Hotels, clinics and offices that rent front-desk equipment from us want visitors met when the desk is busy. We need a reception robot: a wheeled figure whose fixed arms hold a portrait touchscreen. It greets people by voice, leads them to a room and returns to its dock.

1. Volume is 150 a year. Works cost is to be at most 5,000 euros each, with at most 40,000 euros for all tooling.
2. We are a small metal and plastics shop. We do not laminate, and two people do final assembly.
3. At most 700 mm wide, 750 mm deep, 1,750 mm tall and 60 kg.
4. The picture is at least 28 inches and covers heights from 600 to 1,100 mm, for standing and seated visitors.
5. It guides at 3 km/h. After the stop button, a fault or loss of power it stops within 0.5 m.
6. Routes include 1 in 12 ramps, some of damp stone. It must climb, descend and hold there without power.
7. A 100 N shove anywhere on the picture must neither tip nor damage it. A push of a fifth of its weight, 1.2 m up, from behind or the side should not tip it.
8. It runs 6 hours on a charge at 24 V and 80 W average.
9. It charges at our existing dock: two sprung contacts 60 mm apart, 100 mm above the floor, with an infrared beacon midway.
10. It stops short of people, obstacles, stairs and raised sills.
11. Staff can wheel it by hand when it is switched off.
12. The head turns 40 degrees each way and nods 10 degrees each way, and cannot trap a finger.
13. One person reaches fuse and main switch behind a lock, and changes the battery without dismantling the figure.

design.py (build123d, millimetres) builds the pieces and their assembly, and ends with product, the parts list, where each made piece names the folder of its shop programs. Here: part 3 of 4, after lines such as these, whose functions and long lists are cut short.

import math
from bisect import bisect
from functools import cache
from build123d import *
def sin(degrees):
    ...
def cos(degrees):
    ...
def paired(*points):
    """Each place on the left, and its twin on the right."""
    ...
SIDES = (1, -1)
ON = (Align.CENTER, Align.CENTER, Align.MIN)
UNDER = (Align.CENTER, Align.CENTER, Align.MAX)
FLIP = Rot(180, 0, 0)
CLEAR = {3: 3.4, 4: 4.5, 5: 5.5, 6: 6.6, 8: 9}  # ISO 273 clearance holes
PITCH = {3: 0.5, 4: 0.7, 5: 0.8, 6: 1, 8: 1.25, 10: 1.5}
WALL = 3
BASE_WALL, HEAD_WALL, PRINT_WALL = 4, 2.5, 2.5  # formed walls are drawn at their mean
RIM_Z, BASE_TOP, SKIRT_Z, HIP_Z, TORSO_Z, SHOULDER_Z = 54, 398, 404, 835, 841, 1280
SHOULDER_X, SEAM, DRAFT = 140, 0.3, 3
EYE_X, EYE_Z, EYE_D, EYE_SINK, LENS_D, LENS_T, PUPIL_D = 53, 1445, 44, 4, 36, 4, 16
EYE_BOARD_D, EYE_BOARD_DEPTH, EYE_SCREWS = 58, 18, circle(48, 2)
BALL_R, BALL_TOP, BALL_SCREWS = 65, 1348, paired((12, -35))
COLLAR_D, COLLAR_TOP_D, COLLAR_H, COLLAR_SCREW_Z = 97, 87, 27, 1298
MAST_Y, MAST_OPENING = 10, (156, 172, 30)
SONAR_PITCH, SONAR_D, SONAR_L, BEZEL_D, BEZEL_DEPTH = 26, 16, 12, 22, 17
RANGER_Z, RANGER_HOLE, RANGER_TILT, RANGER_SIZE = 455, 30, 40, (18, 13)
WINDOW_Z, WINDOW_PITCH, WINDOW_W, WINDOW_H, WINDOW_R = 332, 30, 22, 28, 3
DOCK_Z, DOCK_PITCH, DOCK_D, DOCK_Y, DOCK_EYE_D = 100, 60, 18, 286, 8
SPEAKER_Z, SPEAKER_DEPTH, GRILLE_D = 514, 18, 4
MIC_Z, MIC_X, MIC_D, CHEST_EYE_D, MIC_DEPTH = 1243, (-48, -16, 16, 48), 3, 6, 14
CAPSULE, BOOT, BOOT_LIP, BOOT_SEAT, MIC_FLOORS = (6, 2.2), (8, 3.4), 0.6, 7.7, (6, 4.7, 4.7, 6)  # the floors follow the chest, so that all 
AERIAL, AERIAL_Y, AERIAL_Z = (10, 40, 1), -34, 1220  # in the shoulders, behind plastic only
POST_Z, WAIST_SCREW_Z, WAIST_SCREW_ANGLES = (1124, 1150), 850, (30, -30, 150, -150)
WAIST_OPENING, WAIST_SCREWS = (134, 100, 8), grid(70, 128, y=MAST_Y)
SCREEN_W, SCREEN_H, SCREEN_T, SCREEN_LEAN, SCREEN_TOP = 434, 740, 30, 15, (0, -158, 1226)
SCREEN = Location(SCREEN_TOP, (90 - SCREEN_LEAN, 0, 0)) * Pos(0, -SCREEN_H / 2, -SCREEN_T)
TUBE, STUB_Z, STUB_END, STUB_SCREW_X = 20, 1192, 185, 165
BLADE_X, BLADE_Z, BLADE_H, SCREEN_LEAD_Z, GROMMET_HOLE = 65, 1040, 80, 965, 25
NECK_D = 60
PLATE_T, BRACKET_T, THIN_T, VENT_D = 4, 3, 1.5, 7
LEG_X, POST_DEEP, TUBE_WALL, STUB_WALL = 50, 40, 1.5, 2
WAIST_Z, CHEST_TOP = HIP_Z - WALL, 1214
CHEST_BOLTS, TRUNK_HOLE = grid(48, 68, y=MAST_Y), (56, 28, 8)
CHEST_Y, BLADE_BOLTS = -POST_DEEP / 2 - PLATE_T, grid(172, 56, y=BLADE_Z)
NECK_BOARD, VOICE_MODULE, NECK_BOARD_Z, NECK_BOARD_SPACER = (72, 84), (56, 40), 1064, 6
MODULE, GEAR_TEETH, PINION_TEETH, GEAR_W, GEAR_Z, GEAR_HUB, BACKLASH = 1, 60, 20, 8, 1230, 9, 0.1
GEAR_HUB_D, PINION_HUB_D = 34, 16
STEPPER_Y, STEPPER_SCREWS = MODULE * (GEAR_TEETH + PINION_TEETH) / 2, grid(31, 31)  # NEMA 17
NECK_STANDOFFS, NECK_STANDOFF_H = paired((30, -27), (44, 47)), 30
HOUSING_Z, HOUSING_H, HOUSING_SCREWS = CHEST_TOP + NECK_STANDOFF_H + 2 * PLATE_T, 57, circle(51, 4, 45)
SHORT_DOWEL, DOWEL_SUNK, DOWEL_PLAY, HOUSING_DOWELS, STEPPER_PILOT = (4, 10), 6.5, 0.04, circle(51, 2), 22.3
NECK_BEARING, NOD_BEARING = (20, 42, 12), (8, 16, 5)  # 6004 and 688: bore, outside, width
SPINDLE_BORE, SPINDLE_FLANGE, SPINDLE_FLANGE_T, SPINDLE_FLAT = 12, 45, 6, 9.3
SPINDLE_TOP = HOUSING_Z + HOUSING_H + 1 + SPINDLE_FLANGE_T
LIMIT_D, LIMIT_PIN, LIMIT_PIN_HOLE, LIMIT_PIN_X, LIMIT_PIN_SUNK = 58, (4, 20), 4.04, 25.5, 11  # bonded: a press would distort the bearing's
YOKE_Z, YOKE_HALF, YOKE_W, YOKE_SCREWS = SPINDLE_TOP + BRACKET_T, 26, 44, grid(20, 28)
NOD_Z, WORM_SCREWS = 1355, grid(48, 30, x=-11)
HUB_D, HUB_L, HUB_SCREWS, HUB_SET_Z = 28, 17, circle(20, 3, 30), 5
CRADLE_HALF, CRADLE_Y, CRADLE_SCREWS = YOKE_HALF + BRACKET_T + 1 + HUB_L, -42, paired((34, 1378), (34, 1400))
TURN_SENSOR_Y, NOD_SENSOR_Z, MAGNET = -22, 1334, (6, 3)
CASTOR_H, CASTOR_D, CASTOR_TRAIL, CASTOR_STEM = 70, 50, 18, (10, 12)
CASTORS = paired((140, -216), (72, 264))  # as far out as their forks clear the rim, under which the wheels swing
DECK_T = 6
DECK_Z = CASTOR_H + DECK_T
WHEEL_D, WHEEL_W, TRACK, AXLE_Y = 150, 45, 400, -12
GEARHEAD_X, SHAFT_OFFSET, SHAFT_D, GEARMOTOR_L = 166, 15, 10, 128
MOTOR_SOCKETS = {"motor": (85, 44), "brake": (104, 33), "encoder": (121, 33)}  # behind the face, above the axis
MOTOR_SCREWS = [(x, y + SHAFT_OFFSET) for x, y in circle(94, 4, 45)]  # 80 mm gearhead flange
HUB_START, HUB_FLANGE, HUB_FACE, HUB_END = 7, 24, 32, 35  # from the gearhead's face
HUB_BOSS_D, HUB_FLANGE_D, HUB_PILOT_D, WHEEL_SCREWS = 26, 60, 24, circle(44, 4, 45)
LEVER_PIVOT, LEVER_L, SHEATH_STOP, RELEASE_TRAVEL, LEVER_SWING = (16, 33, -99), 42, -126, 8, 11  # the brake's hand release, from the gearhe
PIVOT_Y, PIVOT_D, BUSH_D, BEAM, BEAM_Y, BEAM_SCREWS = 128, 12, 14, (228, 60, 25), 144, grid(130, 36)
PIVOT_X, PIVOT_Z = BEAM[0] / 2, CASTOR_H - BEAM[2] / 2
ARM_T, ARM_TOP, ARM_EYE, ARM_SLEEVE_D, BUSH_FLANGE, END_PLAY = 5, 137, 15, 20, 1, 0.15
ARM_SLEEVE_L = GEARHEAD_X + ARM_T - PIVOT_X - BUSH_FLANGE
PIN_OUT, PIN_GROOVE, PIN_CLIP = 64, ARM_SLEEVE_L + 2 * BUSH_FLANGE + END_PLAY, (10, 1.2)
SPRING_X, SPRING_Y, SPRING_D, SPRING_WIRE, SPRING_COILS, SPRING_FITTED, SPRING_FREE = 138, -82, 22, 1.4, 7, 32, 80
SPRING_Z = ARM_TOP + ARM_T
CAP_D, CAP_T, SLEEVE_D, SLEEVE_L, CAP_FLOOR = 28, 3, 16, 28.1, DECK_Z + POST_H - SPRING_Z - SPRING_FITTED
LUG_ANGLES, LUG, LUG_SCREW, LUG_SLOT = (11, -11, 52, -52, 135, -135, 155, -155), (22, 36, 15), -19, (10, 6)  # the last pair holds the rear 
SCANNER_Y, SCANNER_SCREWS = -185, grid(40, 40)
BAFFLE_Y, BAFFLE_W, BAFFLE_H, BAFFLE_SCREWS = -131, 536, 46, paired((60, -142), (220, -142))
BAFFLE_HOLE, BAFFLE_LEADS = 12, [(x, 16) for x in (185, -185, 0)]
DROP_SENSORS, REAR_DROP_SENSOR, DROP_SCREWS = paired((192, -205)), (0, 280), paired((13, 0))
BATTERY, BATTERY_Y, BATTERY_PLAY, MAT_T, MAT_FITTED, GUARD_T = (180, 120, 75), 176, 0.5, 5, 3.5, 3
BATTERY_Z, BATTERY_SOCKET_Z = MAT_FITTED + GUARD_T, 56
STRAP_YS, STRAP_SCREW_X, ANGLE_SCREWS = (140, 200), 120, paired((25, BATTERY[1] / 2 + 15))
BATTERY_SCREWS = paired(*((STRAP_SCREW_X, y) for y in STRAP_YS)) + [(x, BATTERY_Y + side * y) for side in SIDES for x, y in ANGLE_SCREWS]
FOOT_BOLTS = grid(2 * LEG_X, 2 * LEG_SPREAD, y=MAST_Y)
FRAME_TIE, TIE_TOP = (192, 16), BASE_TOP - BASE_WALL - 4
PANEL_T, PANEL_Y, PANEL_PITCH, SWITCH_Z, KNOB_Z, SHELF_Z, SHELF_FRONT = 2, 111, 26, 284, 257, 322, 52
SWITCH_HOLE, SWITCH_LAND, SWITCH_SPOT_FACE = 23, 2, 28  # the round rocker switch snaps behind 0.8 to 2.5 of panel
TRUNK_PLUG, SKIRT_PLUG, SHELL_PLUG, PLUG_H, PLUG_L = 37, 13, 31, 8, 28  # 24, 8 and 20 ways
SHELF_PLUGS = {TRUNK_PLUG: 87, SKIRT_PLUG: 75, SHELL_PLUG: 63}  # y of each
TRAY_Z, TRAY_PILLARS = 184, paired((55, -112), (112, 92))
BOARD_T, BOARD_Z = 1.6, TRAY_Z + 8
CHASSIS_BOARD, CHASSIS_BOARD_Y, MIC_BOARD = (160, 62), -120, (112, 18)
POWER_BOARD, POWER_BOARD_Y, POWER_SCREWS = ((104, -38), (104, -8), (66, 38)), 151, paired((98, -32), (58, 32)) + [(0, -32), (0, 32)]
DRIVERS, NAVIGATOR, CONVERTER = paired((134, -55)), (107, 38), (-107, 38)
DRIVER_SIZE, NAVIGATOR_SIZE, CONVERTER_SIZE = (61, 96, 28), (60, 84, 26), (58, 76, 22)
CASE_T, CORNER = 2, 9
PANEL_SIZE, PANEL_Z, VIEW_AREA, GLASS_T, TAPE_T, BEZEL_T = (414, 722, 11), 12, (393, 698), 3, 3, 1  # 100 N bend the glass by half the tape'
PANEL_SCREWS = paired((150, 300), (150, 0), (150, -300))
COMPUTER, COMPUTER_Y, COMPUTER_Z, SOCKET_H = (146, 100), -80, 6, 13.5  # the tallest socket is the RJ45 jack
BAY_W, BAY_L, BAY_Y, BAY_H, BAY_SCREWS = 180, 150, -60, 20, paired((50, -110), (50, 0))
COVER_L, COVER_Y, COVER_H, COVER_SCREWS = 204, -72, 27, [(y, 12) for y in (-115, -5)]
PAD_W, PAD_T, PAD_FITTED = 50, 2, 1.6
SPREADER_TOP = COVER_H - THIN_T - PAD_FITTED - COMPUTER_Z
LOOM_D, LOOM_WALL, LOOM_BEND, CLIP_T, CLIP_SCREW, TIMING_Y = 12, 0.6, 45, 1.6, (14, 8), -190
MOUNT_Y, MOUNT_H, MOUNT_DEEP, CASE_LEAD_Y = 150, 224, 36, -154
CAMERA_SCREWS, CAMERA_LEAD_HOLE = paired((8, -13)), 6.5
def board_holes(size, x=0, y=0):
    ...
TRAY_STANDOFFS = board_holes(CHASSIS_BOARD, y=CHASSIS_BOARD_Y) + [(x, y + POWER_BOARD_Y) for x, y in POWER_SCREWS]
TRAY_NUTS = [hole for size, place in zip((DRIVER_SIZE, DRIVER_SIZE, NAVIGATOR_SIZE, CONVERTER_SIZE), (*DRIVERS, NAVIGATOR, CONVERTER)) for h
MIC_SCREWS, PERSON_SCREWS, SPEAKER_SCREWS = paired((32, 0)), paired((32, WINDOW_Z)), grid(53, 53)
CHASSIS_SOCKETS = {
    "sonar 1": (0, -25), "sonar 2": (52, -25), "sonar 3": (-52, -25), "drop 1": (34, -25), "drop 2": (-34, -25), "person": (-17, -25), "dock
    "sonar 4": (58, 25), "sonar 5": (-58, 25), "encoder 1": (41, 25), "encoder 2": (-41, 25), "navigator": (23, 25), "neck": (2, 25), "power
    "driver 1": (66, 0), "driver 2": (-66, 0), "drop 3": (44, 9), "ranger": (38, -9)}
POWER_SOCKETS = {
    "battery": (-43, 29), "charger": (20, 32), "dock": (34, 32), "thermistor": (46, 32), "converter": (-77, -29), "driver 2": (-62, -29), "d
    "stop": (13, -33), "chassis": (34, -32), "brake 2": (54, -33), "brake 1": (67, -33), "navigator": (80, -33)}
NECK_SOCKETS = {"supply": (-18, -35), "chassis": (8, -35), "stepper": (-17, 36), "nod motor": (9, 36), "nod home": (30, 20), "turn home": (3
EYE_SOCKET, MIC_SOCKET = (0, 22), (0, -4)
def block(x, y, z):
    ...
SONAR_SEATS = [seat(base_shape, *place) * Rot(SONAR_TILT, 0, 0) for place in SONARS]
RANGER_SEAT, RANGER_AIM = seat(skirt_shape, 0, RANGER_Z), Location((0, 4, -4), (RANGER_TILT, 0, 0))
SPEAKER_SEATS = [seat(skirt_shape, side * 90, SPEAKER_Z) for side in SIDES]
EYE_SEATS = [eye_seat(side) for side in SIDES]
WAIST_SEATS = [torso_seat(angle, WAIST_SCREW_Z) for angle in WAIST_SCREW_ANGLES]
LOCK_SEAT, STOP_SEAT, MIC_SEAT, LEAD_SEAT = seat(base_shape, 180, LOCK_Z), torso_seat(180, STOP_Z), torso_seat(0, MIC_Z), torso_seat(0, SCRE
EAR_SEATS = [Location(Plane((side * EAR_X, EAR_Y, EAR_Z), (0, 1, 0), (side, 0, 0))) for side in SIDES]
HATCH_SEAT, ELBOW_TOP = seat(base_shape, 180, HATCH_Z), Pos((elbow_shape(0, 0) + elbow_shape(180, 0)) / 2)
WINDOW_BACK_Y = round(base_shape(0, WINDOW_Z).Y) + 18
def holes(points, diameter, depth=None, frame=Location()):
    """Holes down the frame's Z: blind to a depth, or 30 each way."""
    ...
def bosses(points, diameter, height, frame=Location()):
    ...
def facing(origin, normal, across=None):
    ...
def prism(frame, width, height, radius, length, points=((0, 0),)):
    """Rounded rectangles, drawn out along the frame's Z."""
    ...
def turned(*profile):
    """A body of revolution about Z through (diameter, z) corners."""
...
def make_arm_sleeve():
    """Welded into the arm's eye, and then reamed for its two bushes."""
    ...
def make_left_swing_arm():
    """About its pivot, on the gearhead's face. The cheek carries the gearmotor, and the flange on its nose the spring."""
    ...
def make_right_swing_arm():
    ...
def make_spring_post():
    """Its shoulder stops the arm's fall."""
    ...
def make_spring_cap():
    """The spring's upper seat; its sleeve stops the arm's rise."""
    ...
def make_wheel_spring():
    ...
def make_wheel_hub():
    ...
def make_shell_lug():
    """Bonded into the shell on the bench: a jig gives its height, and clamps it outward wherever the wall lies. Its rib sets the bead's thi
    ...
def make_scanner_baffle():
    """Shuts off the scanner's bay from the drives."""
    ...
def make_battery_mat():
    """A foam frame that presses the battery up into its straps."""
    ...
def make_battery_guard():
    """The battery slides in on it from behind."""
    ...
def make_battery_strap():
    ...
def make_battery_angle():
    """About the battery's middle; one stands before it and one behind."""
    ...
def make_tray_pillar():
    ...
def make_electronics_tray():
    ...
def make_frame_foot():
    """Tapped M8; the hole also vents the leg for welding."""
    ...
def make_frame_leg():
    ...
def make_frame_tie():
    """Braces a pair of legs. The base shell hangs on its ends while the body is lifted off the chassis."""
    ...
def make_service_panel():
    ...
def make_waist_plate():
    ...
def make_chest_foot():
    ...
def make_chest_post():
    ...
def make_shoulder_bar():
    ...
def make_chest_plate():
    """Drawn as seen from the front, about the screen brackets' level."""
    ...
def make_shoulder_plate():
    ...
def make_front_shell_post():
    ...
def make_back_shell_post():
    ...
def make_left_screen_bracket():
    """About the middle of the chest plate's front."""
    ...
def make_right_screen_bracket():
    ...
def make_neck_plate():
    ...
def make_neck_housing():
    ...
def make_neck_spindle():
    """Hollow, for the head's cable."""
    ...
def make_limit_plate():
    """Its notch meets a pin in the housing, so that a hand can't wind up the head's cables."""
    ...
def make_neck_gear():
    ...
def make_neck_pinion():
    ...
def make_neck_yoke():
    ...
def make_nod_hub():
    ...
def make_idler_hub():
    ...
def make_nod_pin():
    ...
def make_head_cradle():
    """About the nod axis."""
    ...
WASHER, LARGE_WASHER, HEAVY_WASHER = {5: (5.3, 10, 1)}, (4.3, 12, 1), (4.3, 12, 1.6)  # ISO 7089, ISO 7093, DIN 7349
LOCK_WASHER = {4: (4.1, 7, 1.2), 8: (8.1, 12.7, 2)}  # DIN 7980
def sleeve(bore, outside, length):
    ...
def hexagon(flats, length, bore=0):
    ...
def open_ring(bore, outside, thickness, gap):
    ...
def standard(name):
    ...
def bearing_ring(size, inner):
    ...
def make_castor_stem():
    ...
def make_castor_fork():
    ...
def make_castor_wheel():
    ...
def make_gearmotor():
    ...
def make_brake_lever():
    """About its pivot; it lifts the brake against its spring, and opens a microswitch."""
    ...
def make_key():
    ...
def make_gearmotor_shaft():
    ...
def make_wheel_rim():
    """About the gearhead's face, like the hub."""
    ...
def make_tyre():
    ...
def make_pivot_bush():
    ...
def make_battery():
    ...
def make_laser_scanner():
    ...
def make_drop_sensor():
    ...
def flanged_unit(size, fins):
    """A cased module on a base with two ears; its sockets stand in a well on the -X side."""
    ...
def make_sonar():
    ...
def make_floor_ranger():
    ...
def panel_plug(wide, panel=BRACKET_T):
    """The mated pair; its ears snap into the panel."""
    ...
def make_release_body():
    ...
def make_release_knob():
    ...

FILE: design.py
def make_microphone():
    return sleeve(0, *CAPSULE)


def make_microphone_boot():
    (d, high), back = BOOT, BOOT_LIP + CAPSULE[1]
    return turned((MIC_D, 0), (d, 0), (d, high), (5, high), (5, back), (CAPSULE[0], back), (CAPSULE[0], BOOT_LIP), (MIC_D, BOOT_LIP))


def make_aerial():
    wide, long, thick = AERIAL
    with BuildPart() as aerial:
        add([prism(Location(), wide, long, 1, thick), prism(Location(), 4, 6, 1, thick + 2)])  # board, and the coax's joint
    return aerial.part


def make_voice_module():
    with BuildPart() as module:
        add(circuit_board(VOICE_MODULE))
        add([prism(Pos(0, 0, BOARD_T), 22, 16, 1, 3), prism(Pos(0, 0, BOARD_T), 14, 6, 0.5, 6, [(0, side * (VOICE_MODULE[1] / 2 - 3)) for side in SIDES])])  # screened processor and sockets
    return module.part


def make_loom_clip():
    """Round the loom, which runs along Y."""
    r, (x, _) = LOOM_D / 2, CLIP_SCREW
    with BuildPart() as clip:
        with BuildSketch(Plane.XZ):
            Rectangle(x + 5, 2 * CLIP_T, align=Align.MIN)
            with Locations((0, r + CLIP_T)):
                Circle(r + CLIP_T)
                Circle(r, mode=Mode.SUBTRACT)
        extrude(amount=5, both=True)
        holes([(x, 0)], 4.4)
    return clip.part


@cache
def loom_way():
    """Out of the belly, and down the screen's back to the computer."""
    start, end, back = (LEAD_SEAT * Pos(0, 0, -10)).position, (BAY * Pos(0, 0, THIN_T + CLIP_T + LOOM_D / 2)).position, Plane(BAY).z_dir
    out = Plane(LEAD_SEAT).z_dir
    return FilletPolyline(start, start + out * ((end - start).dot(back) / out.dot(back)), end, radius=LOOM_BEND).wire()


def make_loom_sleeve():
    path = loom_way()
    with BuildPart() as tube:
        with BuildSketch(Plane(path @ 0, (1, 0, 0), path % 0)):
            Circle(LOOM_D / 2)
            Circle(LOOM_D / 2 - LOOM_WALL, mode=Mode.SUBTRACT)
        sweep(path=path)
    return tube.part


def make_person_sensor():
    with BuildPart() as sensor:
        add([prism(FLIP, 72, 26, 2, 2), block((-4, 4), (-2.5, 2.5), (-6, 0))])
        add(prism(Location(), 14, 18, 1, 2, paired((WINDOW_PITCH / 2, 0))))  # sending and receiving aerials
        holes(PERSON_SCREWS, CLEAR[3], frame=Pos(0, -WINDOW_Z))
    return sensor.part


def make_dock_contact():
    """Turned brass"""
    return turned((0, -14), (3.8, -14), (5, -13.4), (5, 0), (DOCK_D, 0), (DOCK_D, 11), (DOCK_D - 2, 12), (0, 12))


def make_dock_receiver():
    return turned((0, -4), (14, -4), (14, 0), (DOCK_EYE_D - 0.3, 0), (DOCK_EYE_D - 0.3, 15), (5, 16.5), (0, 16.5))


def make_lock_barrel():
    with BuildPart() as barrel:
        add(sleeve(11.1, 16, -16))
        Box(13.5, 20, 40, mode=Mode.INTERSECT)
        add(turned((11.1, 0), (19, 0), (19, 1), (17, 2), (11.1, 2)))
    return barrel.part


def make_lock_plug():
    with BuildPart() as plug:
        add(turned((0, 2), (5, 2), (5, -3), (8, -3), (8, 2), (11, 2), (11, -16.2), (0, -16.2)))
        add(prism(Pos(0, 0, -20), 7, 7, 1, 4))  # square that drives the cam
    return plug.part


def make_lock_cam():
    with BuildPart() as cam:
        add(prism(Pos(0, 11.5, -18.2), 13, 37, 4, 2))
        add(prism(Pos(0, 0, -20), 7, 7, 1, 4), mode=Mode.SUBTRACT)
    return cam.part


def make_main_switch():
    with BuildPart() as switch:
        add(turned((0, -17), (22.8, -17), (22.8, -6), (23.8, -SWITCH_LAND - 0.1), (22.8, -SWITCH_LAND - 0.1), (22.8, 0), (26, 0), (25, 2.2), (19.2, 2.2), (17, 5), (0, 5)))
        add([block((-3.15, 3.15), (y - 0.4, y + 0.4), (-25, -17)) for y in (-3.5, 3.5)])
    return switch.part


def make_charge_socket():
    return turned((0, -18.5), (8, -18.5), (8, -14), (12, -14), (12, 0), (13.8, 0), (13.8, 2), (6.3, 2), (6.3, -8), (2.45, -8), (2.45, 0), (0, 0))


def make_fuse_holder():
    return turned((0, -30), (4, -30), (4, -24), (10, -24), (10, -10), (12, -10), (12, 0), (15, 0), (15, 3), (13, 3), (12, 11), (0, 11))


def make_stop_body():
    return turned((0, -13), (22, -13), (22, 0), (29.5, 0), (29.5, 10), (27.5, 11), (18.3, 11), (18.3, 5.2), (0, 5.2))


def make_stop_head():
    with BuildPart() as head:
        bosses([(0, 0)], 40, 19, Pos(0, 0, 20))
        fillet(head.edges().group_by(Axis.Z)[-1], 9.5)
        bosses([(0, 0)], 18, 12, Pos(0, 0, 10.2))
    return head.part


def make_stop_contacts():
    with BuildPart() as contacts:
        add([prism(Pos(0, 0, -21), 30, 38, 3, 8), prism(Pos(0, 0, -47), 10, 38, 1, 26, paired((7, 0)))])
    return contacts.part


def grommet(panel, hole=GROMMET_HOLE):
    return turned((hole - 5, 2), (hole + 3, 2), (hole + 5, 0), (hole, 0), (hole, -panel), (1.12 * hole, -panel), (hole, -panel - 2), (hole - 5, -panel - 2))


def make_speaker():
    with BuildPart() as speaker:
        add(prism(FLIP, 66, 66, 6, 2))
        add(turned((0, -2), (60, -2), (51, -21), (45, -21), (45, -35), (0, -35)))
        add(turned((0, 0), (57, 0), (20, -15), (12, -12.5), (0, -12)), mode=Mode.SUBTRACT)  # cone and dust cap
        holes(SPEAKER_SCREWS, 3.6)
    return speaker.part


def make_turn_motor():
    with BuildPart() as motor:
        Box(42.3, 42.3, 40, align=UNDER)
        chamfer(motor.edges().filter_by(Axis.Z), 4.5)
        bosses([(0, 0)], 22, 2)
        holes([(0, 0)], 5.1, 32, Pos(0, 0, 2))
        holes(STEPPER_SCREWS, 3, 4.5)
        add(block((21, 27), (-8, 8), (-39, -30)))  # socket
    return motor.part


def flatted_shaft(d, inside, out, flat, flat_length):
    """The flat faces +Y."""
    with BuildPart() as shaft:
        bosses([(0, 0)], d - 0.02, inside + out, Pos(0, 0, -inside))
        chamfer(shaft.edges().group_by(Axis.Z)[-1], 0.4)
        add(block((-d, d), (flat - d / 2, d), (out - flat_length, out)), mode=Mode.SUBTRACT)
    return shaft.part


def make_nod_motor():
    with BuildPart() as motor:
        add(prism(Pos(-11, 0) * FLIP, 58, 40, 3, 33))
        bosses([(0, 0)], 13, 1)
        add(facing((-40, 0, -16.5), (-1, 0, 0)) * turned((0, 0), (31.5, 0), (31.5, 52), (28, 52), (28, 64), (0, 64)))  # motor and encoder
        holes([(0, 0)], 8.1, 31, Pos(0, 0, 1))
        holes(WORM_SCREWS, 4, 6)
    return motor.part


def dowel(d, length):
    return turned((0, 0), (d - 0.4, 0), (d, 0.6), (d, length - 0.6), (d - 0.4, length), (0, length))


def make_home_sensor():
    """The sensing face lies on the origin."""
    return sleeve(0, 6, -28)


def make_neck_standoff():
    with BuildPart() as standoff:
        add(hexagon(7, NECK_STANDOFF_H))
        for end in (Pos(0, 0, NECK_STANDOFF_H), FLIP):
            holes([(0, 0)], 4, 10, end)
    return standoff.part


def make_display_panel():
    with BuildPart() as panel:
        Box(*PANEL_SIZE, align=ON)
        bosses(PANEL_SCREWS, 12, PANEL_Z - CASE_T, FLIP)
        holes(PANEL_SCREWS, 4, 9, Pos(0, 0, CASE_T - PANEL_Z) * FLIP)
        add(block((-60, 60), (TIMING_Y - 40, TIMING_Y), (-6, 0)))  # timing board with its sockets
    return panel.part

def make_touch_glass():
    return prism(Location(), SCREEN_W - 2 * CASE_T - 2, SCREEN_H - 2 * CASE_T - 2, 5, GLASS_T)


def make_screen_computer():
    with BuildPart() as computer:
        add(circuit_board(COMPUTER))
        add(prism(Pos(0, 0, BOARD_T), PAD_W, PAD_W, 1, SPREADER_TOP - BOARD_T))  # heat spreader
        add(prism(Pos(0, 0, BOARD_T), 16, 21, 0.5, SOCKET_H, [(x, side * (COMPUTER[1] - 21) / 2) for x in (-40, -20, 0, 20, 40) for side in SIDES]))  # sockets
    return computer.part


def make_camera_module():
    with BuildPart() as camera:
        add(block((-9, 9), (0, 8), (1, 8)))
    return camera.part


# ======== Circuit boards

def circuit_board(size, screws=None):
    with BuildPart() as board:
        add(prism(Location(), *size, 3, BOARD_T))
        holes(screws or board_holes(size), 3.2)
    return board.part


def make_chassis_board():
    return circuit_board(CHASSIS_BOARD)


def make_power_board():
    with BuildPart() as board:
        add(profile(symmetric(*POWER_BOARD), 3, BOARD_T))
        holes(POWER_SCREWS, 3.2)
    return board.part


def make_neck_board():
    return circuit_board(NECK_BOARD)


def make_microphone_board():
    return circuit_board(MIC_BOARD, MIC_SCREWS)


def make_eye_board():
    with BuildPart() as board:
        Cylinder(EYE_BOARD_D / 2, BOARD_T, align=ON)
        holes(EYE_SCREWS, 3.2)
    return board.part


# ======== Placing, order and wiring

TRAY = Pos(0, 0, TRAY_Z)
UNIT_SEATS = [Location((x, y, TRAY_Z + THIN_T), (0, 0, 0 if x > 0 else 180)) for x, y in (*DRIVERS, NAVIGATOR, CONVERTER)]
CHASSIS_BOARD_SEAT, POWER_BOARD_SEAT = Pos(0, CHASSIS_BOARD_Y, BOARD_Z), Pos(0, POWER_BOARD_Y, BOARD_Z)
ARM_SEATS = [Pos(side * GEARHEAD_X, PIVOT_Y, PIVOT_Z) for side in SIDES]
FUSE_SEAT, SWITCH_SEAT, CHARGE_SEAT = (SERVICE * Pos(x, SWITCH_Z) for x in (PANEL_PITCH, 0, -PANEL_PITCH))
TRUNK_PLUG_SEAT, SKIRT_PLUG_SEAT, SHELL_PLUG_SEAT = (Pos(0, y, SHELF_Z) for y in SHELF_PLUGS.values())
KNOB_SEAT, WAIST_PLUG_SEAT, LEVER_SEATS = SERVICE * Pos(0, KNOB_Z), Pos(0, MAST_Y, WAIST_Z), [axle * Pos(LEVER_PIVOT) for axle in AXLES]
BOOT_SEATS = [MIC_SEAT * Pos(x, 0, -floor) * FLIP for x, floor in zip(MIC_X, MIC_FLOORS)]
AERIAL_SEATS = [facing((side * (SHOULDER_X - WALL + AERIAL_Y * sin(DRAFT)), AERIAL_Y, AERIAL_Z), (-side, sin(DRAFT), 0), (side * sin(DRAFT), 1, 0)) for side in SIDES]
DOCK_SEAT, PERSON_SEAT = rear_view(DOCK_Y) * Pos(0, DOCK_Z), front_view(WINDOW_BACK_Y) * Pos(0, WINDOW_Z)
DOCK_CONTACTS = paired((DOCK_PITCH / 2, 0))
LOCK = LOCK_SEAT * Pos(0, 0, 0.5)
MIC_BOARD_SEAT = MIC_SEAT * Pos(0, 0, -MIC_DEPTH - BOARD_T)
EYE_BOARD_SEATS = [place * Pos(0, 0, -EYE_BOARD_DEPTH - BOARD_T) for place in EYE_SEATS]
STEPPER = Pos(0, STEPPER_Y, CHEST_TOP)
HOME_SEATS = [Pos(0, TURN_SENSOR_Y, GEAR_Z), NOD_SEATS[1] * Pos(NOD_SENSOR_Z - NOD_Z, 0, CRADLE_HALF - YOKE_HALF)]  # in the planes of the magnets' faces
BAY, CAMERA = SCREEN * Rot(0, 180, 0), SCREEN * CAMERA_SEAT
COMPUTER_SEAT = BAY * Pos(0, COMPUTER_Y, COMPUTER_Z)
COVER_SEATS = [BAY * Location((side * BAY_W / 2, *point), (0, side * 90, 0)) for side in SIDES for point in COVER_SCREWS]
BALL_SEATS = [Location((0, 0, NOD_Z), (0, 0, turn)) for turn in (0, 180)]
REAR_DROP_SEAT = UNDER_DECK * Pos(*REAR_DROP_SENSOR, -2)  # fitted from below, so that the battery slides over it
UP, DOWN, FRONT, BACK, LEFT, RIGHT = [0, 0, 1], [0, 0, -1], [0, -1, 0], [0, 1, 0], [1, 0, 0], [-1, 0, 0]


def over(frames, points=((0, 0),), z=0):
    """Places in a frame, or in each of several."""
    return [frame * Pos(x, y, z) for frame in (frames if isinstance(frames, list) else [frames]) for x, y in points]


def under(frames, points=((0, 0),), z=0):
    return [place * FLIP for place in over(frames, points, z)]


def spot(frame, x=0, y=0, z=0):
    return [round(v, 3) for v in (frame * Pos(x, y, z)).position]


def way(frame, sign=1):
    return [round(sign * v, 5) for v in Plane(frame).z_dir]


def each(name, count=1, batch=0):
    """The names of a piece's copies, or of one batch of them."""
    return [f"{name}-{batch * count + k + 1}" for k in range(count)]


def one(*names, batch=0):
    return [f"{name}-{batch + 1}" for name in names]


def put(copies, direction=None, travel=30):
    return {"put": copies, **({"from": direction, "travel": travel} if direction else {})}


def steer(copies, *moves):
    """Straight moves, each a direction and a length, from the place outward."""
    return {"put": copies, "path": [[round(v * length, 3) for v in direction] for direction, length in moves]}


def group(name, direction, travel, *steps):
    return [{"group": name, "steps": list(steps)}, put([f"@{name}"], direction, travel)]


def joined(copies, others, how):
    """Joins copies to others, in equal batches."""
    return [[copy, others[k * len(others) // len(copies)], how] for k, copy in enumerate(copies)]


def thread(d, start, end, points=((0, 0),), male=False, pitch=None):
    return [{"male": male, "d": d, "pitch": pitch or PITCH[d], "from": [x, y, start], "to": [x, y, end]} for x, y in points]


def plug(frame, x=0, y=0, z=0, rise=20):
    """A terminal, and the first corner of its lead."""
    return [spot(frame, x, y, z), spot(frame, x, y, z + rise)]


def lead(d, colour, start, *stops):
    """A cable from one plug round corners to another. A body's name hands it over to that body at the next corner."""
    *middle, end = stops
    body, corners = "base", []
    for stop in (*start, *middle, *reversed(end)):
        if isinstance(stop, str):
            body = stop
        else:
            corners.append((body, Vector(*stop)))
    runs = [b - a for (_, a), (_, b) in zip(corners, corners[1:])]
    need = [0, *(math.tan(math.radians(u.get_angle(v)) / 2) + 0.05 for u, v in zip(runs, runs[1:])), 0]
    through = [(*corners[0], runs[0])]
    for k in range(1, len(runs)):
        (before, _), (after, corner) = corners[k - 1:k + 1]
        radius = min(4.5 * d if before == after else 60, *(0.96 * runs[j].length / (need[j] + need[j + 1]) for j in (k - 1, k)))
        through += [(before, corner - runs[k - 1].normalized() * radius * need[k], runs[k - 1]), (after, corner + runs[k].normalized() * radius * need[k], runs[k])]
    through.append((*corners[-1], runs[-1]))
    return {"d": d, "finish": f"{colour} plastic", "through": [[body, [round(v, 2) for v in point], [round(v, 4) for v in run.normalized()]] for body, point, run in through]}


def wiring():
    """The harness"""
    sizes = (DRIVER_SIZE, DRIVER_SIZE, NAVIGATOR_SIZE, CONVERTER_SIZE)
    chassis = lambda name, rise=22: plug(CHASSIS_BOARD_SEAT, *CHASSIS_SOCKETS[name], BOARD_T, rise)
    power = lambda name, pole=0, rise=22: plug(POWER_BOARD_SEAT * Pos(2.5 * pole, 0), *POWER_SOCKETS[name], BOARD_T, rise)
    neck = lambda name, pole=0, rise=22: plug(NECK_BOARD_SEAT * Pos(2.5 * pole, 0), *NECK_SOCKETS[name], BOARD_T, rise)
    unit = lambda k, y, rise=20: plug(UNIT_SEATS[k], 7 - sizes[k][0] / 2, y * SIDES[k % 2], 15, rise)
    level = lambda frame, x, y, z, reach: [spot(frame, x, y, z), spot(frame, x, y + reach, z)]
    computer = lambda x, side=1, reach=8: level(COMPUTER_SEAT, -x, side * COMPUTER[1] / 2, BOARD_T + SOCKET_H / 2, side * reach)
    battery = lambda x: level(DECK, x, BATTERY_Y + BATTERY[1] / 2 + 5, BATTERY_Z + BATTERY_SOCKET_Z, 16)
    sonar = lambda k, rise=-12: plug(SONAR_SEATS[k], 0, 0, -BEZEL_DEPTH - 4.5, rise)
    trunk, skirt, shell, waist = (lambda x, rise, y=0, frame=frame: plug(frame, x, y, math.copysign(PLUG_L / 2, rise), rise) for frame in (TRUNK_PLUG_SEAT, SKIRT_PLUG_SEAT, SHELL_PLUG_SEAT, WAIST_PLUG_SEAT))
    voice = lambda side: plug(VOICE_SEAT, 0, side * (VOICE_MODULE[1] / 2 - 3), BOARD_T + 6, 18)
    motor = lambda k, name, rise=16: plug(AXLES[k] * Rot(-90, 0, 0) * Pos(0, 0, SHAFT_OFFSET), 0, *MOTOR_SOCKETS[name], rise)
    crossing = lambda x, y: [spot(LEAD_SEAT, x, y, -30), *(spot(facing(loom_way() @ t, loom_way() % t, (1, 0, 0)), x, y, 6 * (t == 1)) for t in (0.44, 0.5, 0.56, 0.62, 0.68, 1))]
    case = lambda x: [spot(SCREEN, x, CASE_LEAD_Y + 2, z) for z in (-COMPUTER_Z - BOARD_T - SOCKET_H / 2, PANEL_Z - 3)]
    cables = [
        lead(3, "red", battery(-9), (-9, 250, 166), (-30, 212, 200), (-30, 170, 228), (-26, 40, 230), plug(FUSE_SEAT, 0, 0, -30, -36)),
        lead(3, "red", plug(FUSE_SEAT, -3.5, 0, -24, -22), plug(SWITCH_SEAT, 0, 3.5, -25, -21)),
        lead(3, "red", plug(SWITCH_SEAT, 0, -3.5, -25, -14), (-18, 66, 262), (-22, 66, 224), power("battery", 1, 28)),
        lead(3, "black", battery(-4), (-4, 250, 166), (-38, 208, 203), power("battery", -1, 14)),
        lead(2.5, "grey", battery(7), (7, 250, 166), (40, 212, 198), power("thermistor", 0, 20)),
        lead(4, "black", plug(CHARGE_SEAT, 0, 0, -18.5, -24), (22, 66, 226), power("charger", 0, 32)),
        *[lead(2.5, colour, plug(DOCK_SEAT, -pole * DOCK_PITCH / 2, 0, -9, -16), (24 * pole, 248, 167), (30 + 2.5 * pole, 205, 207), power("dock", pole)) for pole, colour in zip(SIDES, ("red", "black"))],
        lead(2.5, "grey", plug(DOCK_SEAT, 0, 0, -4, -16), (0, 252, 167), (0, 180, 228), (10, 60, 222), chassis("dock", 34)),
        lead(4, "black", power("converter", 0, 28), (-77, 88, 222), unit(3, 21, 24)),
        lead(4, "black", power("navigator", 0, 26), unit(2, 21, 22)),
        lead(6, "grey", power("chassis", 0, 28), (24, -40, 220), chassis("power", 24)),
        lead(3, "grey", unit(2, -21, 18), (26, -20, 218), chassis("navigator", 24)),
        lead(3, "black", level(DECK, 0, SCANNER_Y + 35, 16, 60), (0, -50, 150), (40, 31, 222), unit(2, -7, 22)),
        lead(2.5, "grey", level(REAR_DROP_SEAT * Rot(0, 0, -90), 0, 9, 10.5, 30), (42, 252, 110), (40, 248, 167), (62, 200, 204), (76, 150, 214), (74, 60, 206), (74, -88, 208), chassis("drop 3")),
        # The base shell's sensors
        lead(2.5, "grey", plug(PERSON_SEAT, 0, 0, -6, -16), shell(-4, 16)),
        lead(2.5, "grey", sonar(0, -9), (2, -153, 207), (10, -120, 250), (6, -40, 340), shell(4, 16)),
        *[lead(2.5, "grey", shell(x, -10), (x, 0, 290), (2 * x, -70, 246), chassis(name)) for x, name in ((4, "sonar 1"), (-4, "person"), (11, "sonar 2"), (-11, "sonar 3"))],
        # The skirt's ranger and speakers
        lead(2.5, "grey", chassis("ranger"), (16, -60, 260), (14, 30, 294), skirt(4, -14)),
        lead(2.5, "grey", skirt(0, 60), (0, -30, RANGER_Z), plug(RANGER_SEAT * RANGER_AIM, 0, 0, -6, -30)),
        lead(3, "black", skirt(-4, -12), trunk(17, -12)),
        # Up the frame
        lead(4, "black", power("neck", 0, 36), (-16, 36, 234), (-16, 36, 290), trunk(-16, -17)),
        lead(3, "grey", chassis("neck", 50), (2, 20, 295), trunk(2, -13)),
        *[lead(2.4, colour, unit(3, 7 + 1.5 * pole, 60), (1.2 * pole - 8, 28, 296), trunk(1.2 * pole - 8, -12)) for pole, colour in zip(SIDES, ("red", "black"))],
        lead(3, "blue", unit(2, 7, 60), (6, 28, 296), trunk(6, -12)),
        lead(4, "yellow", power("stop", 0, 36), (12, 36, 234), (13, 36, 288), trunk(13, -16)),
        lead(12, "black", trunk(0, 20), (0, MAST_Y, 640), waist(0, -60)),
        lead(4, "black", waist(14, 30), neck("supply", 0, 36)),
        lead(3, "grey", waist(-14, 30), neck("chassis", 0, 36)),
        *[lead(2.4, colour, waist(1.2 * pole - 9, 34), *crossing(-3, 1.2 * pole + 0.4), computer(1.5 * pole - 20)) for pole, colour in zip(SIDES, ("red", "black"))],
        lead(3, "blue", waist(9, 34), *crossing(2.8, 0.2), computer(20)),
        *[lead(1.1, "black", plug(place, 0, 0, AERIAL[2] + 2, 10), (side * 90, -50, 1150), (side * 30, -50, 1000), *crossing(side * 1.6, 4), computer(side * 30)) for side, place in zip(SIDES, AERIAL_SEATS)],
        lead(4, "grey", plug(MIC_BOARD_SEAT, *MIC_SOCKET, 0, -18), (0, -50, 1190), (14, -52, 1130), voice(1)),
        lead(3, "black", voice(-1), *crossing(0, 1.8), computer(0)),
        lead(2, "black", [spot(CAMERA, 0, -SCREEN_T + 5.5, 5), spot(CAMERA, 0, CAMERA_SCREWS[0][1], 5)], spot(CAMERA, 0, CAMERA_SCREWS[0][1], -4), spot(CAMERA, 0, -8, -12), spot(SCREEN, 6, 280, PANEL_Z - 3), *reversed(case(6)), computer(40, -1)),
        *[lead(d, colour, computer(x, -1, 10), *case(x / 7), level(SCREEN, x / 2, TIMING_Y, PANEL_Z - 3, 12)) for d, colour, x in ((3, "black", 0), (2, "grey", 20), (2, "red", -20))],
        lead(3, "black", neck("stepper", 0, 54), (45, STEPPER_Y, 1140), [spot(STEPPER, 27, 0, -34.5), spot(STEPPER, 45, 0, -34.5)]),
        lead(2, "grey", neck("turn home", 0, 40), (-24, 10, 1172), plug(HOME_SEATS[0], 0, 0, -30, -14)),
    ]
    spindle = lambda x, y: [(x - 12, y + 6, 1150), (x, y, 1190), "neck", (x, y, YOKE_Z + 4)]
    cables += [
        lead(3, "black", neck("nod motor"), *spindle(1, 2), (-14, 10, 1338), (-22, 14, 1410), [spot(NOD_SEATS[0], -98, 0, -30.5), spot(NOD_SEATS[0], -98, 0, -50)]),
        lead(2, "grey", neck("nod home", 0, 26), *spindle(-3, 0)[:3], plug(HOME_SEATS[1], 0, 0, -30, -14)),
    ]
    for pole, colour in zip(SIDES, ("red", "black")):
        left, right = (plug(place * Pos(pole, 0), *EYE_SOCKET, 0, -18 + pole) for place in EYE_BOARD_SEATS)
        cables += [
            lead(1.5, colour, neck("eyes", 0.4 * pole, 34), *spindle(pole, -3), (pole - 12, -10, 1334), (pole - 14, -12, 1400), "head", (pole - 22, -12, 1480), right),
            lead(1.5, colour, ["head", *right], left),
            *(lead(1.5, colour, plug(place, 5 * pole, 25, -SPEAKER_DEPTH - 21, -30), (side * 20, 40 + pole, 450), skirt(side * 4, 40, pole)) for side, place in zip(SIDES, SPEAKER_SEATS)),
            *(lead(1.5, colour, waist(side * 3 + pole, 34, -2), *crossing(side * 0.8, pole * 0.8 - 2.2), computer(side * 40 + pole)) for side in SIDES),
            *(lead(0.6, colour, plug(place, pole, 0, BOOT_LIP + CAPSULE[1], 1), plug(MIC_BOARD_SEAT, x + pole, 0, BOARD_T, 1)) for x, place in zip(MIC_X, BOOT_SEATS)),
        ]
    for k, (side, hand) in enumerate(zip(SIDES, ("left", "right"))):
        cables += [
            lead(4.5, "black", power(f"driver {k + 1}", 0, 20), (side * 4 - 22, 110 - 2 * side, 213), (side * 4 - 22, 55, 212), (side * 60, -6, 226), unit(k, 21, 26)),
            lead(5, "black", unit(k, 7, 24), (side * 28, -40, 214), f"{hand} arm", (side * 24, AXLE_Y, 168), motor(k, "motor", 22)),
            lead(3, "red", power(f"brake {k + 1}", 0, 18), (side * 3 + 24, 113 + 2 * side, 211), (side * 3 + 24, 60, 210), f"{hand} arm", (side * 46, 24, 164), motor(k, "brake", 16 + 10 * k)),
            lead(2.5, "grey", chassis(f"encoder {k + 1}", 16), (side * 20, -66, 204), f"{hand} arm", (side * 14, -40, 140), motor(k, "encoder")),
            lead(3, "grey", chassis(f"driver {k + 1}", 26), unit(k, -21, 19)),
            lead(2.5, "grey", sonar(k + 1, -14), (side * 186, -90, 194), (side * 150, -56, 236), (side * 90, 10, 320), (side * 30, 30, 352), shell(side * 11, 16)),
            lead(2.5, "grey", level(DECK * Pos(*DROP_SENSORS[k]), 0, 7, 9, 16), (BAFFLE_LEADS[k][0], BAFFLE_Y - 30, DECK_Z + 10), (BAFFLE_LEADS[k][0], BAFFLE_Y + 20, DECK_Z + 20), (side * 176, -120, 160), (side * 120, -142, 214), chassis(f"drop {k + 1}", 24)),
            lead(2.5, "grey", sonar(k + 3, -10), (side * 50, 243, 166), (side * 60, 202, 202), (side * 72, 150, 214), (side * 70, 60, 206), (side * 78, -50, 210), (side * 78, -92, 222), chassis(f"sonar {k + 4}", 30)),
            *(lead(2, "yellow", waist(side * 3 + pole, 150, 2), plug(STOP_SEAT, -side * 7, pole * 13, -47, -14 - 4 * pole)) for pole in SIDES),
        ]
        sheath = lead(4.5, "black", plug(KNOB_SEAT, side * 2.5, 0, -32, -64), f"{hand} arm", plug(AXLES[k] * Pos(LEVER_PIVOT[:2]), 0, LEVER_L, SHEATH_STOP, -44))
        ends = ["release knob", spot(KNOB_SEAT, side * 2.5, 0, -26), FRONT], [f"{hand} brake lever", spot(LEVER_SEATS[k], 0, LEVER_L), way(AXLES[k])]
        cables += [sheath, {"d": 1.2, "finish": "steel", "through": [ends[0], *sheath["through"], ends[1]]}]  # Bowden cable of the brake's release
    return cables


if __name__ == "__main__":
    assembly = Compound(children=[
        UNDER_DECK * make_chassis_plate(),  # Chassis plate-1
        *[place * make_castor_stem() for place in CASTOR_SEATS],  # Castor stem
        *[place * make_castor_fork() for place in CASTOR_SEATS],  # Castor fork
        *[place * front_view() * Pos(-CASTOR_TRAIL, CASTOR_D / 2 - CASTOR_H) * make_castor_wheel() for place in CASTOR_SEATS],  # Castor wheel
        *[place * standard("Castor nut") for place in over(DECK, CASTORS)],  # Castor nut
        Pos(0, BEAM_Y, PIVOT_Z) * make_pivot_beam(),  # Pivot beam-1
        *[place * standard("Beam screw") for place in under(UNDER_DECK * Pos(0, BEAM_Y), BEAM_SCREWS, -BEAM[2])],  # Beam screw
        *[place * make_pivot_pin() for place in PIVOTS],  # Pivot pin
        *[place * Pos(0, 0, BUSH_FLANGE) * end * make_pivot_bush() for place in PIVOTS for end in (FLIP, Pos(0, 0, ARM_SLEEVE_L))],  # Pivot bush
        *[place * standard("Pivot clip") for place in over(PIVOTS, z=PIN_GROOVE + 0.05)],  # Pivot clip
        *[place * make_arm_sleeve() for place in over(PIVOTS, z=BUSH_FLANGE)],  # Arm sleeve
        ARM_SEATS[0] * make_left_swing_arm(),  # Left swing arm-1
        ARM_SEATS[1] * make_right_swing_arm(),  # Right swing arm-1
        *[place * make_gearmotor() for place in AXLES],  # Gearmotor
        *[place * make_gearmotor_shaft() for place in AXLES],  # Gearmotor shaft
        *[place * make_brake_lever() for place in LEVER_SEATS],  # Brake lever
        *[place * standard("Motor screw") for place in over(AXLES, MOTOR_SCREWS, ARM_T)],  # Motor screw
        *[place * make_key() for place in AXLES],  # Key
        *[place * make_wheel_hub() for place in AXLES],  # Wheel hub
        *[place * sleeve(*LARGE_WASHER) for place in over(AXLES, z=HUB_END)],  # End washer
        *[place * open_ring(*LOCK_WASHER[4], 0.5) for place in over(AXLES, z=HUB_END + 1)],  # End lock washer
        *[place * standard("End screw") for place in over(AXLES, z=HUB_END + 1 + LOCK_WASHER[4][2])],  # End screw
        *[place * make_wheel_rim() for place in AXLES],  # Wheel rim
        *[place * make_tyre() for place in AXLES],  # Tyre
        *[place * standard("Wheel screw") for place in over(AXLES, WHEEL_SCREWS, HUB_FACE + 4)],  # Wheel screw
        *[place * make_spring_post() for place in over(DECK, SPRINGS)],  # Spring post
        *[place * standard("Post screw") for place in under(UNDER_DECK, SPRINGS)],  # Post screw
        *[Pos(x, y, SPRING_Z) * make_wheel_spring() for x, y in SPRINGS],  # Wheel spring
        *[Pos(x, y, SPRING_Z + SPRING_FITTED) * make_spring_cap() for x, y in SPRINGS],  # Spring cap
        *[Pos(x, y, SPRING_Z + SPRING_FITTED + CAP_T) * standard("Cap screw") for x, y in SPRINGS],  # Cap screw
        DECK * Pos(0, SCANNER_Y) * make_laser_scanner(),  # Laser scanner-1
        *[place * standard("Scanner screw") for place in under(UNDER_DECK * Pos(0, SCANNER_Y), SCANNER_SCREWS)],  # Scanner screw
        DECK * make_scanner_baffle(),  # Scanner baffle-1
        *[place * grommet(THIN_T, BAFFLE_HOLE) for place in over(DECK * front_view(BAFFLE_Y), BAFFLE_LEADS, THIN_T)],  # Baffle grommet
        *[place * standard("Baffle screw") for place in over(DECK, BAFFLE_SCREWS, THIN_T)],  # Baffle screw
        *[place * make_drop_sensor() for place in (*over(DECK, DROP_SENSORS), REAR_DROP_SEAT)],  # Drop sensor
        *[place * standard("Drop sensor screw") for place in over(over(DECK, DROP_SENSORS), DROP_SCREWS, 2) + under(REAR_DROP_SEAT, DROP_SCREWS)],  # Drop sensor screw
        DECK * Pos(0, BATTERY_Y) * make_battery_mat(),  # Battery mat-1
        DECK * Pos(0, BATTERY_Y, MAT_FITTED) * make_battery_guard(),  # Battery guard-1
        DECK * Pos(0, BATTERY_Y, BATTERY_Z) * make_battery(),  # Battery-1
        *[DECK * Pos(0, y) * make_battery_strap() for y in STRAP_YS],  # Battery strap
        *[DECK * Location((0, BATTERY_Y, 0), (0, 0, turn)) * make_battery_angle() for turn in (0, 180)],  # Battery angle
        *[place * standard("Battery screw") for place in over(DECK, BATTERY_SCREWS, PANEL_T)],  # Battery screw
        *[place * make_frame_foot() for place in over(DECK, FOOT_BOLTS[::-1])],  # Frame foot
        *[place * make_frame_leg() for place in LEGS],  # Frame leg
        *[Rot(0, 0, turn) * side_view(LEG_X - TUBE / 2 - BRACKET_T) * Pos(MAST_Y * cos(turn), TIE_TOP - FRAME_TIE[1] / 2) * make_frame_tie() for turn in (0, 180)],  # Frame tie
        TRAY_TOP * make_service_panel(),  # Service panel-1
        Pos(0, 0, WAIST_Z - PLATE_T) * make_waist_plate(),  # Waist plate-1
        *[place * standard("Chest nut") for place in under(Location(), CHEST_BOLTS, WAIST_Z - PLATE_T)],  # Chest nut
        Pos(0, 0, CHEST_TOP + PLATE_T) * grommet(PLATE_T),  # Frame grommet-1
        WAIST_PLUG_SEAT * panel_plug(TRUNK_PLUG, PLATE_T),  # Waist plug-1
        *[place * open_ring(*LOCK_WASHER[8], 0.8) for place in under(UNDER_DECK, FOOT_BOLTS)],  # Foot washer
        *[place * standard("Foot bolt") for place in under(UNDER_DECK, FOOT_BOLTS, -LOCK_WASHER[8][2])],  # Foot bolt
        SWITCH_SEAT * make_main_switch(),  # Main switch-1
        FUSE_SEAT * make_fuse_holder(),  # Fuse holder-1
        CHARGE_SEAT * make_charge_socket(),  # Charge socket-1
        TRUNK_PLUG_SEAT * panel_plug(TRUNK_PLUG),  # Trunk plug-1
        SKIRT_PLUG_SEAT * panel_plug(SKIRT_PLUG),  # Skirt plug-1
        SHELL_PLUG_SEAT * panel_plug(SHELL_PLUG),  # Shell plug-1
        KNOB_SEAT * make_release_body(),  # Release body-1
        KNOB_SEAT * make_release_knob(),  # Release knob-1
        *[place * hexagon(14, 3, 12) for place in under([FUSE_SEAT, CHARGE_SEAT, KNOB_SEAT], z=-BRACKET_T)],  # Panel nut
        *[place * make_tray_pillar() for place in over(DECK, TRAY_PILLARS)],  # Tray pillar
        *[place * standard("Pillar screw") for place in under(UNDER_DECK, TRAY_PILLARS)],  # Pillar screw
        TRAY * make_electronics_tray(),  # Electronics tray-1
        *[place * standard("Tray screw") for place in over(TRAY_TOP, TRAY_PILLARS[:2]) + over(TRAY_TOP, TRAY_PILLARS[2:], BRACKET_T)],  # Tray screw
        *[place * standard("Tray standoff") for place in over(TRAY, TRAY_STANDOFFS)],  # Tray standoff
        *[place * standard("Tray nut") for place in under(TRAY, TRAY_NUTS)],  # Tray nut
        CHASSIS_BOARD_SEAT * make_chassis_board(),  # Chassis board-1
        POWER_BOARD_SEAT * make_power_board(),  # Power board-1
        *[Pos(x, y, BOARD_Z + BOARD_T) * standard("Board screw") for x, y in TRAY_STANDOFFS],  # Board screw
        *[place * flanged_unit(DRIVER_SIZE, 6) for place in UNIT_SEATS[:2]],  # Motor driver
        UNIT_SEATS[2] * flanged_unit(NAVIGATOR_SIZE, 3),  # Navigation module-1
        UNIT_SEATS[3] * flanged_unit(CONVERTER_SIZE, 6),  # Converter-1
        *[place * standard("Unit screw") for place in over(TRAY, TRAY_NUTS, THIN_T + 2.5)],  # Unit screw
        Location() * make_base_shell(),  # Base shell-1
        Location() * make_lobe_flange(),  # Lobe flange-1
        Location() * make_rear_lobe(),  # Rear lobe-1
        *[place * make_shell_lug() for place in LUG_SEATS],  # Shell lug
        *[place * standard("Lug insert") for place in under(LUG_SEATS, [(LUG_SCREW, 0)])],  # Lug insert
        *[place * sleeve(*HEAVY_WASHER) for place in under(LUG_SEATS, [(LUG_SCREW, 0)], -DECK_T)],  # Lug washer
        *[place * standard("Lug screw") for place in under(LUG_SEATS, [(LUG_SCREW, 0)], -DECK_T - HEAVY_WASHER[2])],  # Lug screw
        *[place * make_sonar_bezel() for place in SONAR_SEATS],  # Sonar bezel
        *[place * make_sonar() for place in over(SONAR_SEATS, z=-BEZEL_DEPTH)],  # Sonar
        Location() * make_sensor_window(),  # Sensor window-1
        PERSON_SEAT * make_person_sensor(),  # Person sensor-1
        *[place * standard("Person sensor screw") for place in under(front_view(WINDOW_BACK_Y), PERSON_SCREWS, -2)],  # Person sensor screw
        Location() * make_dock_block(),  # Dock block-1
        *[place * make_dock_contact() for place in over(DOCK_SEAT, DOCK_CONTACTS, 5)],  # Dock contact
        *[place * standard("Contact washer") for place in under(DOCK_SEAT, DOCK_CONTACTS)],  # Contact washer
        *[place * standard("Contact nut") for place in under(DOCK_SEAT, DOCK_CONTACTS, -WASHER[5][2])],  # Contact nut
        DOCK_SEAT * make_dock_receiver(),  # Dock receiver-1
        HATCH_SEAT * make_hatch_frame(),  # Hatch frame-1
        HATCH_SEAT * make_hatch(),  # Hatch-1
        LOCK * make_lock_barrel(),  # Lock barrel-1
        LOCK * make_lock_plug(),  # Lock plug-1
        LOCK * make_lock_cam(),  # Lock cam-1
        LOCK_SEAT * Pos(0, 0, -5) * FLIP * hexagon(19, 2.5, 16),  # Lock nut-1
        Location() * make_skirt_band(),  # Skirt band-1
        Location() * make_skirt(),  # Skirt-1
        RANGER_SEAT * make_ranger_bezel(),  # Ranger bezel-1
        RANGER_SEAT * RANGER_AIM * make_floor_ranger(),  # Floor ranger-1
        *[place * make_speaker_mount() for place in SPEAKER_SEATS],  # Speaker mount
        *[place * make_speaker() for place in over(SPEAKER_SEATS, z=-SPEAKER_DEPTH)],  # Speaker
        *[place * standard("Speaker screw") for place in under(SPEAKER_SEATS, SPEAKER_SCREWS, -SPEAKER_DEPTH - 2)],  # Speaker screw
        Location() * make_waist_ring(),  # Waist ring-1

        *[Pos(x, y, HIP_Z + 5) * standard("Waist screw") for x, y in WAIST_SCREWS],  # Waist screw
        Pos(0, 0, WAIST_Z) * make_chest_foot(),  # Chest foot-1
        *[Pos(x, y, WAIST_Z + PLATE_T) * standard("Chest bolt") for x, y in CHEST_BOLTS],  # Chest bolt
        *[Pos(side * LEG_X, 0, WAIST_Z + PLATE_T) * make_chest_post() for side in SIDES],  # Chest post
        front_view(-POST_DEEP / 2) * Pos(0, BLADE_Z) * make_chest_plate(),  # Chest plate-1
        *[place * standard("Bracket nut") for place in over(rear_view(-POST_DEEP / 2), BLADE_BOLTS)],  # Bracket nut
        *[Location((side * (LEG_X + TUBE / 2), 0, STUB_Z), (0, side * 90, 0)) * make_shoulder_bar() for side in SIDES],  # Shoulder bar
        Pos(0, 0, CHEST_TOP) * make_shoulder_plate(),  # Shoulder plate-1
        Pos(0, CHEST_Y, BLADE_Z) * make_left_screen_bracket(),  # Left screen bracket-1
        Pos(0, CHEST_Y, BLADE_Z) * make_right_screen_bracket(),  # Right screen bracket-1
        *[place * standard("Bracket bolt") for place in over(front_view(CHEST_Y), BLADE_BOLTS, BRACKET_T)],  # Bracket bolt
        front_view(CHEST_Y) * Pos(0, POST_Z[0]) * make_front_shell_post(),  # Front shell post-1
        rear_view(-POST_DEEP / 2) * Pos(0, POST_Z[1]) * make_back_shell_post(),  # Back shell post-1
        *[view * Pos(0, z) * standard("Shell post screw") for view, z in zip((rear_view(-POST_DEEP / 2), front_view(CHEST_Y)), POST_Z)],  # Shell post screw
        NECK_BOARD_SEAT * make_neck_board(),  # Neck board-1
        *[place * sleeve(3.2, 6, NECK_BOARD_SPACER) for place in under(NECK_BOARD_SEAT, board_holes(NECK_BOARD)) + under(VOICE_SEAT, board_holes(VOICE_MODULE))],  # Board spacer
        VOICE_SEAT * make_voice_module(),  # Voice module-1
        *[place * standard("Voice screw") for place in over(VOICE_SEAT, board_holes(VOICE_MODULE), BOARD_T)],  # Voice screw
        *[place * standard("Neck board screw") for place in over(NECK_BOARD_SEAT, board_holes(NECK_BOARD), BOARD_T)],  # Neck board screw
        STEPPER * make_turn_motor(),  # Turn motor-1
        STEPPER * flatted_shaft(5, 30, 24, 4.5, 15),  # Turn motor shaft-1
        *[place * standard("Stepper screw") for place in over(STEPPER, STEPPER_SCREWS, PLATE_T)],  # Stepper screw
        Pos(0, STEPPER_Y, GEAR_Z) * make_neck_pinion(),  # Neck pinion-1
        rear_view(STEPPER_Y + PINION_HUB_D / 2) * Pos(0, GEAR_Z - GEAR_HUB / 2) * standard("Pinion set screw"),  # Pinion set screw-1
        *[Pos(x, y, CHEST_TOP + PLATE_T) * make_neck_standoff() for x, y in NECK_STANDOFFS],  # Neck standoff
        *[place * standard("Standoff screw") for place in under(Location(), NECK_STANDOFFS, CHEST_TOP) + over(Location(), NECK_STANDOFFS, HOUSING_Z + HEAVY_WASHER[2])],  # Standoff screw
        Pos(0, 0, HOUSING_Z - PLATE_T) * make_neck_plate(),  # Neck plate-1
        *[place * sleeve(*HEAVY_WASHER) for place in over(Location(), NECK_STANDOFFS, HOUSING_Z)],  # Neck washer
        *[place * dowel(*SHORT_DOWEL) for place in under(Pos(0, 0, HOUSING_Z), HOUSING_DOWELS, DOWEL_SUNK) + under(NOD_SEATS[0] * NOD_PIN, z=BRACKET_T + 1 + DOWEL_SUNK)],  # Short dowel
        Pos(0, 0, HOUSING_Z) * make_neck_housing(),  # Neck housing-1
        *[place * standard("Housing screw") for place in under(Location(), HOUSING_SCREWS, HOUSING_Z - PLATE_T)],  # Housing screw
        *[Pos(0, 0, HOUSING_Z + z) * bearing_ring(NECK_BEARING, False) for z in (0, HOUSING_H - NECK_BEARING[2])],  # Neck bearing outer ring
        *[Pos(0, 0, HOUSING_Z + z) * bearing_ring(NECK_BEARING, True) for z in (0, HOUSING_H - NECK_BEARING[2])],  # Neck bearing inner ring
        Pos(0, 0, GEAR_Z) * make_neck_spindle(),  # Neck spindle-1
        Pos(0, 0, HOUSING_Z - 1.25) * open_ring(19, 24.2, 1.2, 2),  # Spindle circlip-1
        Pos(0, 0, GEAR_Z) * make_neck_gear(),  # Neck gear-1
        front_view(-SPINDLE_FLAT - 8) * Pos(0, GEAR_Z + GEAR_W + GEAR_HUB / 2) * standard("Gear set screw"),  # Gear set screw-1
        *[place * make_home_sensor() for place in over(HOME_SEATS, z=-2)],  # Home sensor
        *[place * Pos(0, 0, z) * hexagon(10, 3.2, 6) for place, z in zip(HOME_SEATS, (CHEST_TOP + PLATE_T - GEAR_Z, YOKE_HALF + BRACKET_T - CRADLE_HALF))],  # Sensor nut
        *[place * standard("Home magnet") for place in (HOME_SEATS[0], NOD_MAGNET)],  # Home magnet
        Location() * make_torso_front(),  # Torso front-1
        Location() * make_torso_back(),  # Torso back-1
        Location() * make_left_seam_strip(),  # Left seam strip-1
        Location() * make_right_seam_strip(),  # Right seam strip-1
        *[view(y) * Pos(0, z) * standard("Torso screw") for view, y, z in zip((front_view, rear_view), POST_ENDS, POST_Z)],  # Torso screw
        *[place * standard("Hem screw") for place in over(WAIST_SEATS, z=0.05)],  # Hem screw
        MIC_SEAT * make_microphone_carrier(),  # Microphone carrier-1
        *[place * make_microphone_boot() for place in BOOT_SEATS],  # Microphone boot
        *[place * make_microphone() for place in over(BOOT_SEATS, z=BOOT_LIP)],  # Microphone
        *[place * make_aerial() for place in AERIAL_SEATS],  # Aerial
        MIC_BOARD_SEAT * make_microphone_board(),  # Microphone board-1
        *[place * standard("Microphone screw") for place in under(MIC_BOARD_SEAT, MIC_SCREWS)],  # Microphone screw
        LEAD_SEAT * grommet(WALL),  # Torso grommet-1
        STOP_SEAT * make_stop_body(),  # Stop button body-1
        STOP_SEAT * make_stop_head(),  # Stop button head-1
        STOP_SEAT * make_stop_contacts(),  # Stop button contacts-1
        STOP_SEAT * Pos(0, 0, -WALL - 0.1) * FLIP * sleeve(22, 29, 6),  # Stop button nut-1
        Pos(0, 0, SHOULDER_Z) * make_neck_collar(),  # Neck collar-1
        *[view * Pos(0, COLLAR_SCREW_Z, NECK_D / 2 + 6) * standard("Collar screw") for view in (front_view(), rear_view())],  # Collar screw
        *[place * make_neck_guard() for place in BALL_SEATS],  # Neck guard
        *[place * standard("Guard screw") for place in over(BALL_SEATS, BALL_SCREWS, SHOULDER_Z + COLLAR_H + PRINT_WALL - NOD_Z)],  # Guard screw
        Pos(LIMIT_PIN_X, 0, HOUSING_Z + HOUSING_H - LIMIT_PIN_SUNK) * dowel(*LIMIT_PIN),  # Limit pin-1
        Pos(0, 0, SPINDLE_TOP) * make_limit_plate(),  # Limit plate-1
        Pos(0, 0, YOKE_Z) * make_neck_yoke(),  # Neck yoke-1
        *[Pos(x, y, YOKE_Z + BRACKET_T) * standard("Yoke screw") for x, y in YOKE_SCREWS],  # Yoke screw
        NOD_SEATS[0] * make_nod_motor(),  # Nod motor-1
        NOD_SEATS[0] * flatted_shaft(8, 30, 15, 7, 12),  # Nod motor shaft-1
        *[place * standard("Nod motor screw") for place in over(NOD_SEATS[0], WORM_SCREWS, BRACKET_T)],  # Nod motor screw
        NOD_SEATS[0] * Pos(0, 0, BRACKET_T + 1) * make_nod_hub(),  # Nod hub-1
        NOD_SEATS[0] * Pos(0, 0, BRACKET_T + 1 + HUB_SET_Z) * rear_view(13) * standard("Hub set screw"),  # Hub set screw-1
        NOD_SEATS[1] * Pos(0, 0, BRACKET_T) * make_nod_pin(),  # Nod pin-1
        NOD_SEATS[1] * FLIP * standard("Nod pin screw"),  # Nod pin screw-1
        NOD_SEATS[1] * Pos(0, 0, BRACKET_T + 2) * bearing_ring(NOD_BEARING, True),  # Nod bearing inner ring-1
        NOD_SEATS[1] * Pos(0, 0, BRACKET_T + 2) * bearing_ring(NOD_BEARING, False),  # Nod bearing outer ring-1
        NOD_SEATS[1] * Pos(0, 0, BRACKET_T + 1) * make_idler_hub(),  # Idler hub-1
        Pos(0, 0, NOD_Z) * make_head_cradle(),  # Head cradle-1
        *[place * standard("Hub screw") for place in over(NOD_SEATS, HUB_SCREWS, CRADLE_HALF - YOKE_HALF + BRACKET_T)],  # Hub screw
        Location() * make_face_shell(),  # Face shell-1
        Location() * make_face_mount(),  # Face mount-1
        *[place * make_eye_socket() for place in EYE_SEATS],  # Eye socket
        *[place * standard("Face insert") for place in over(rear_view(CRADLE_Y - BRACKET_T), CRADLE_SCREWS)],  # Face insert
        *[place * standard("Face screw") for place in over(rear_view(CRADLE_Y), CRADLE_SCREWS)],  # Face screw
        *[place * make_eye_lens() for place in over(EYE_SEATS, z=-EYE_SINK - LENS_T)],  # Eye lens
        *[place * make_pupil() for place in over(EYE_SEATS, z=-EYE_SINK - LENS_T)],  # Pupil
        *[place * make_eye_board() for place in EYE_BOARD_SEATS],  # Eye board
        *[place * standard("Eye board screw") for place in under(EYE_BOARD_SEATS, EYE_SCREWS)],  # Eye board screw
        *[place * make_ear_block() for place in EAR_SEATS],  # Ear block
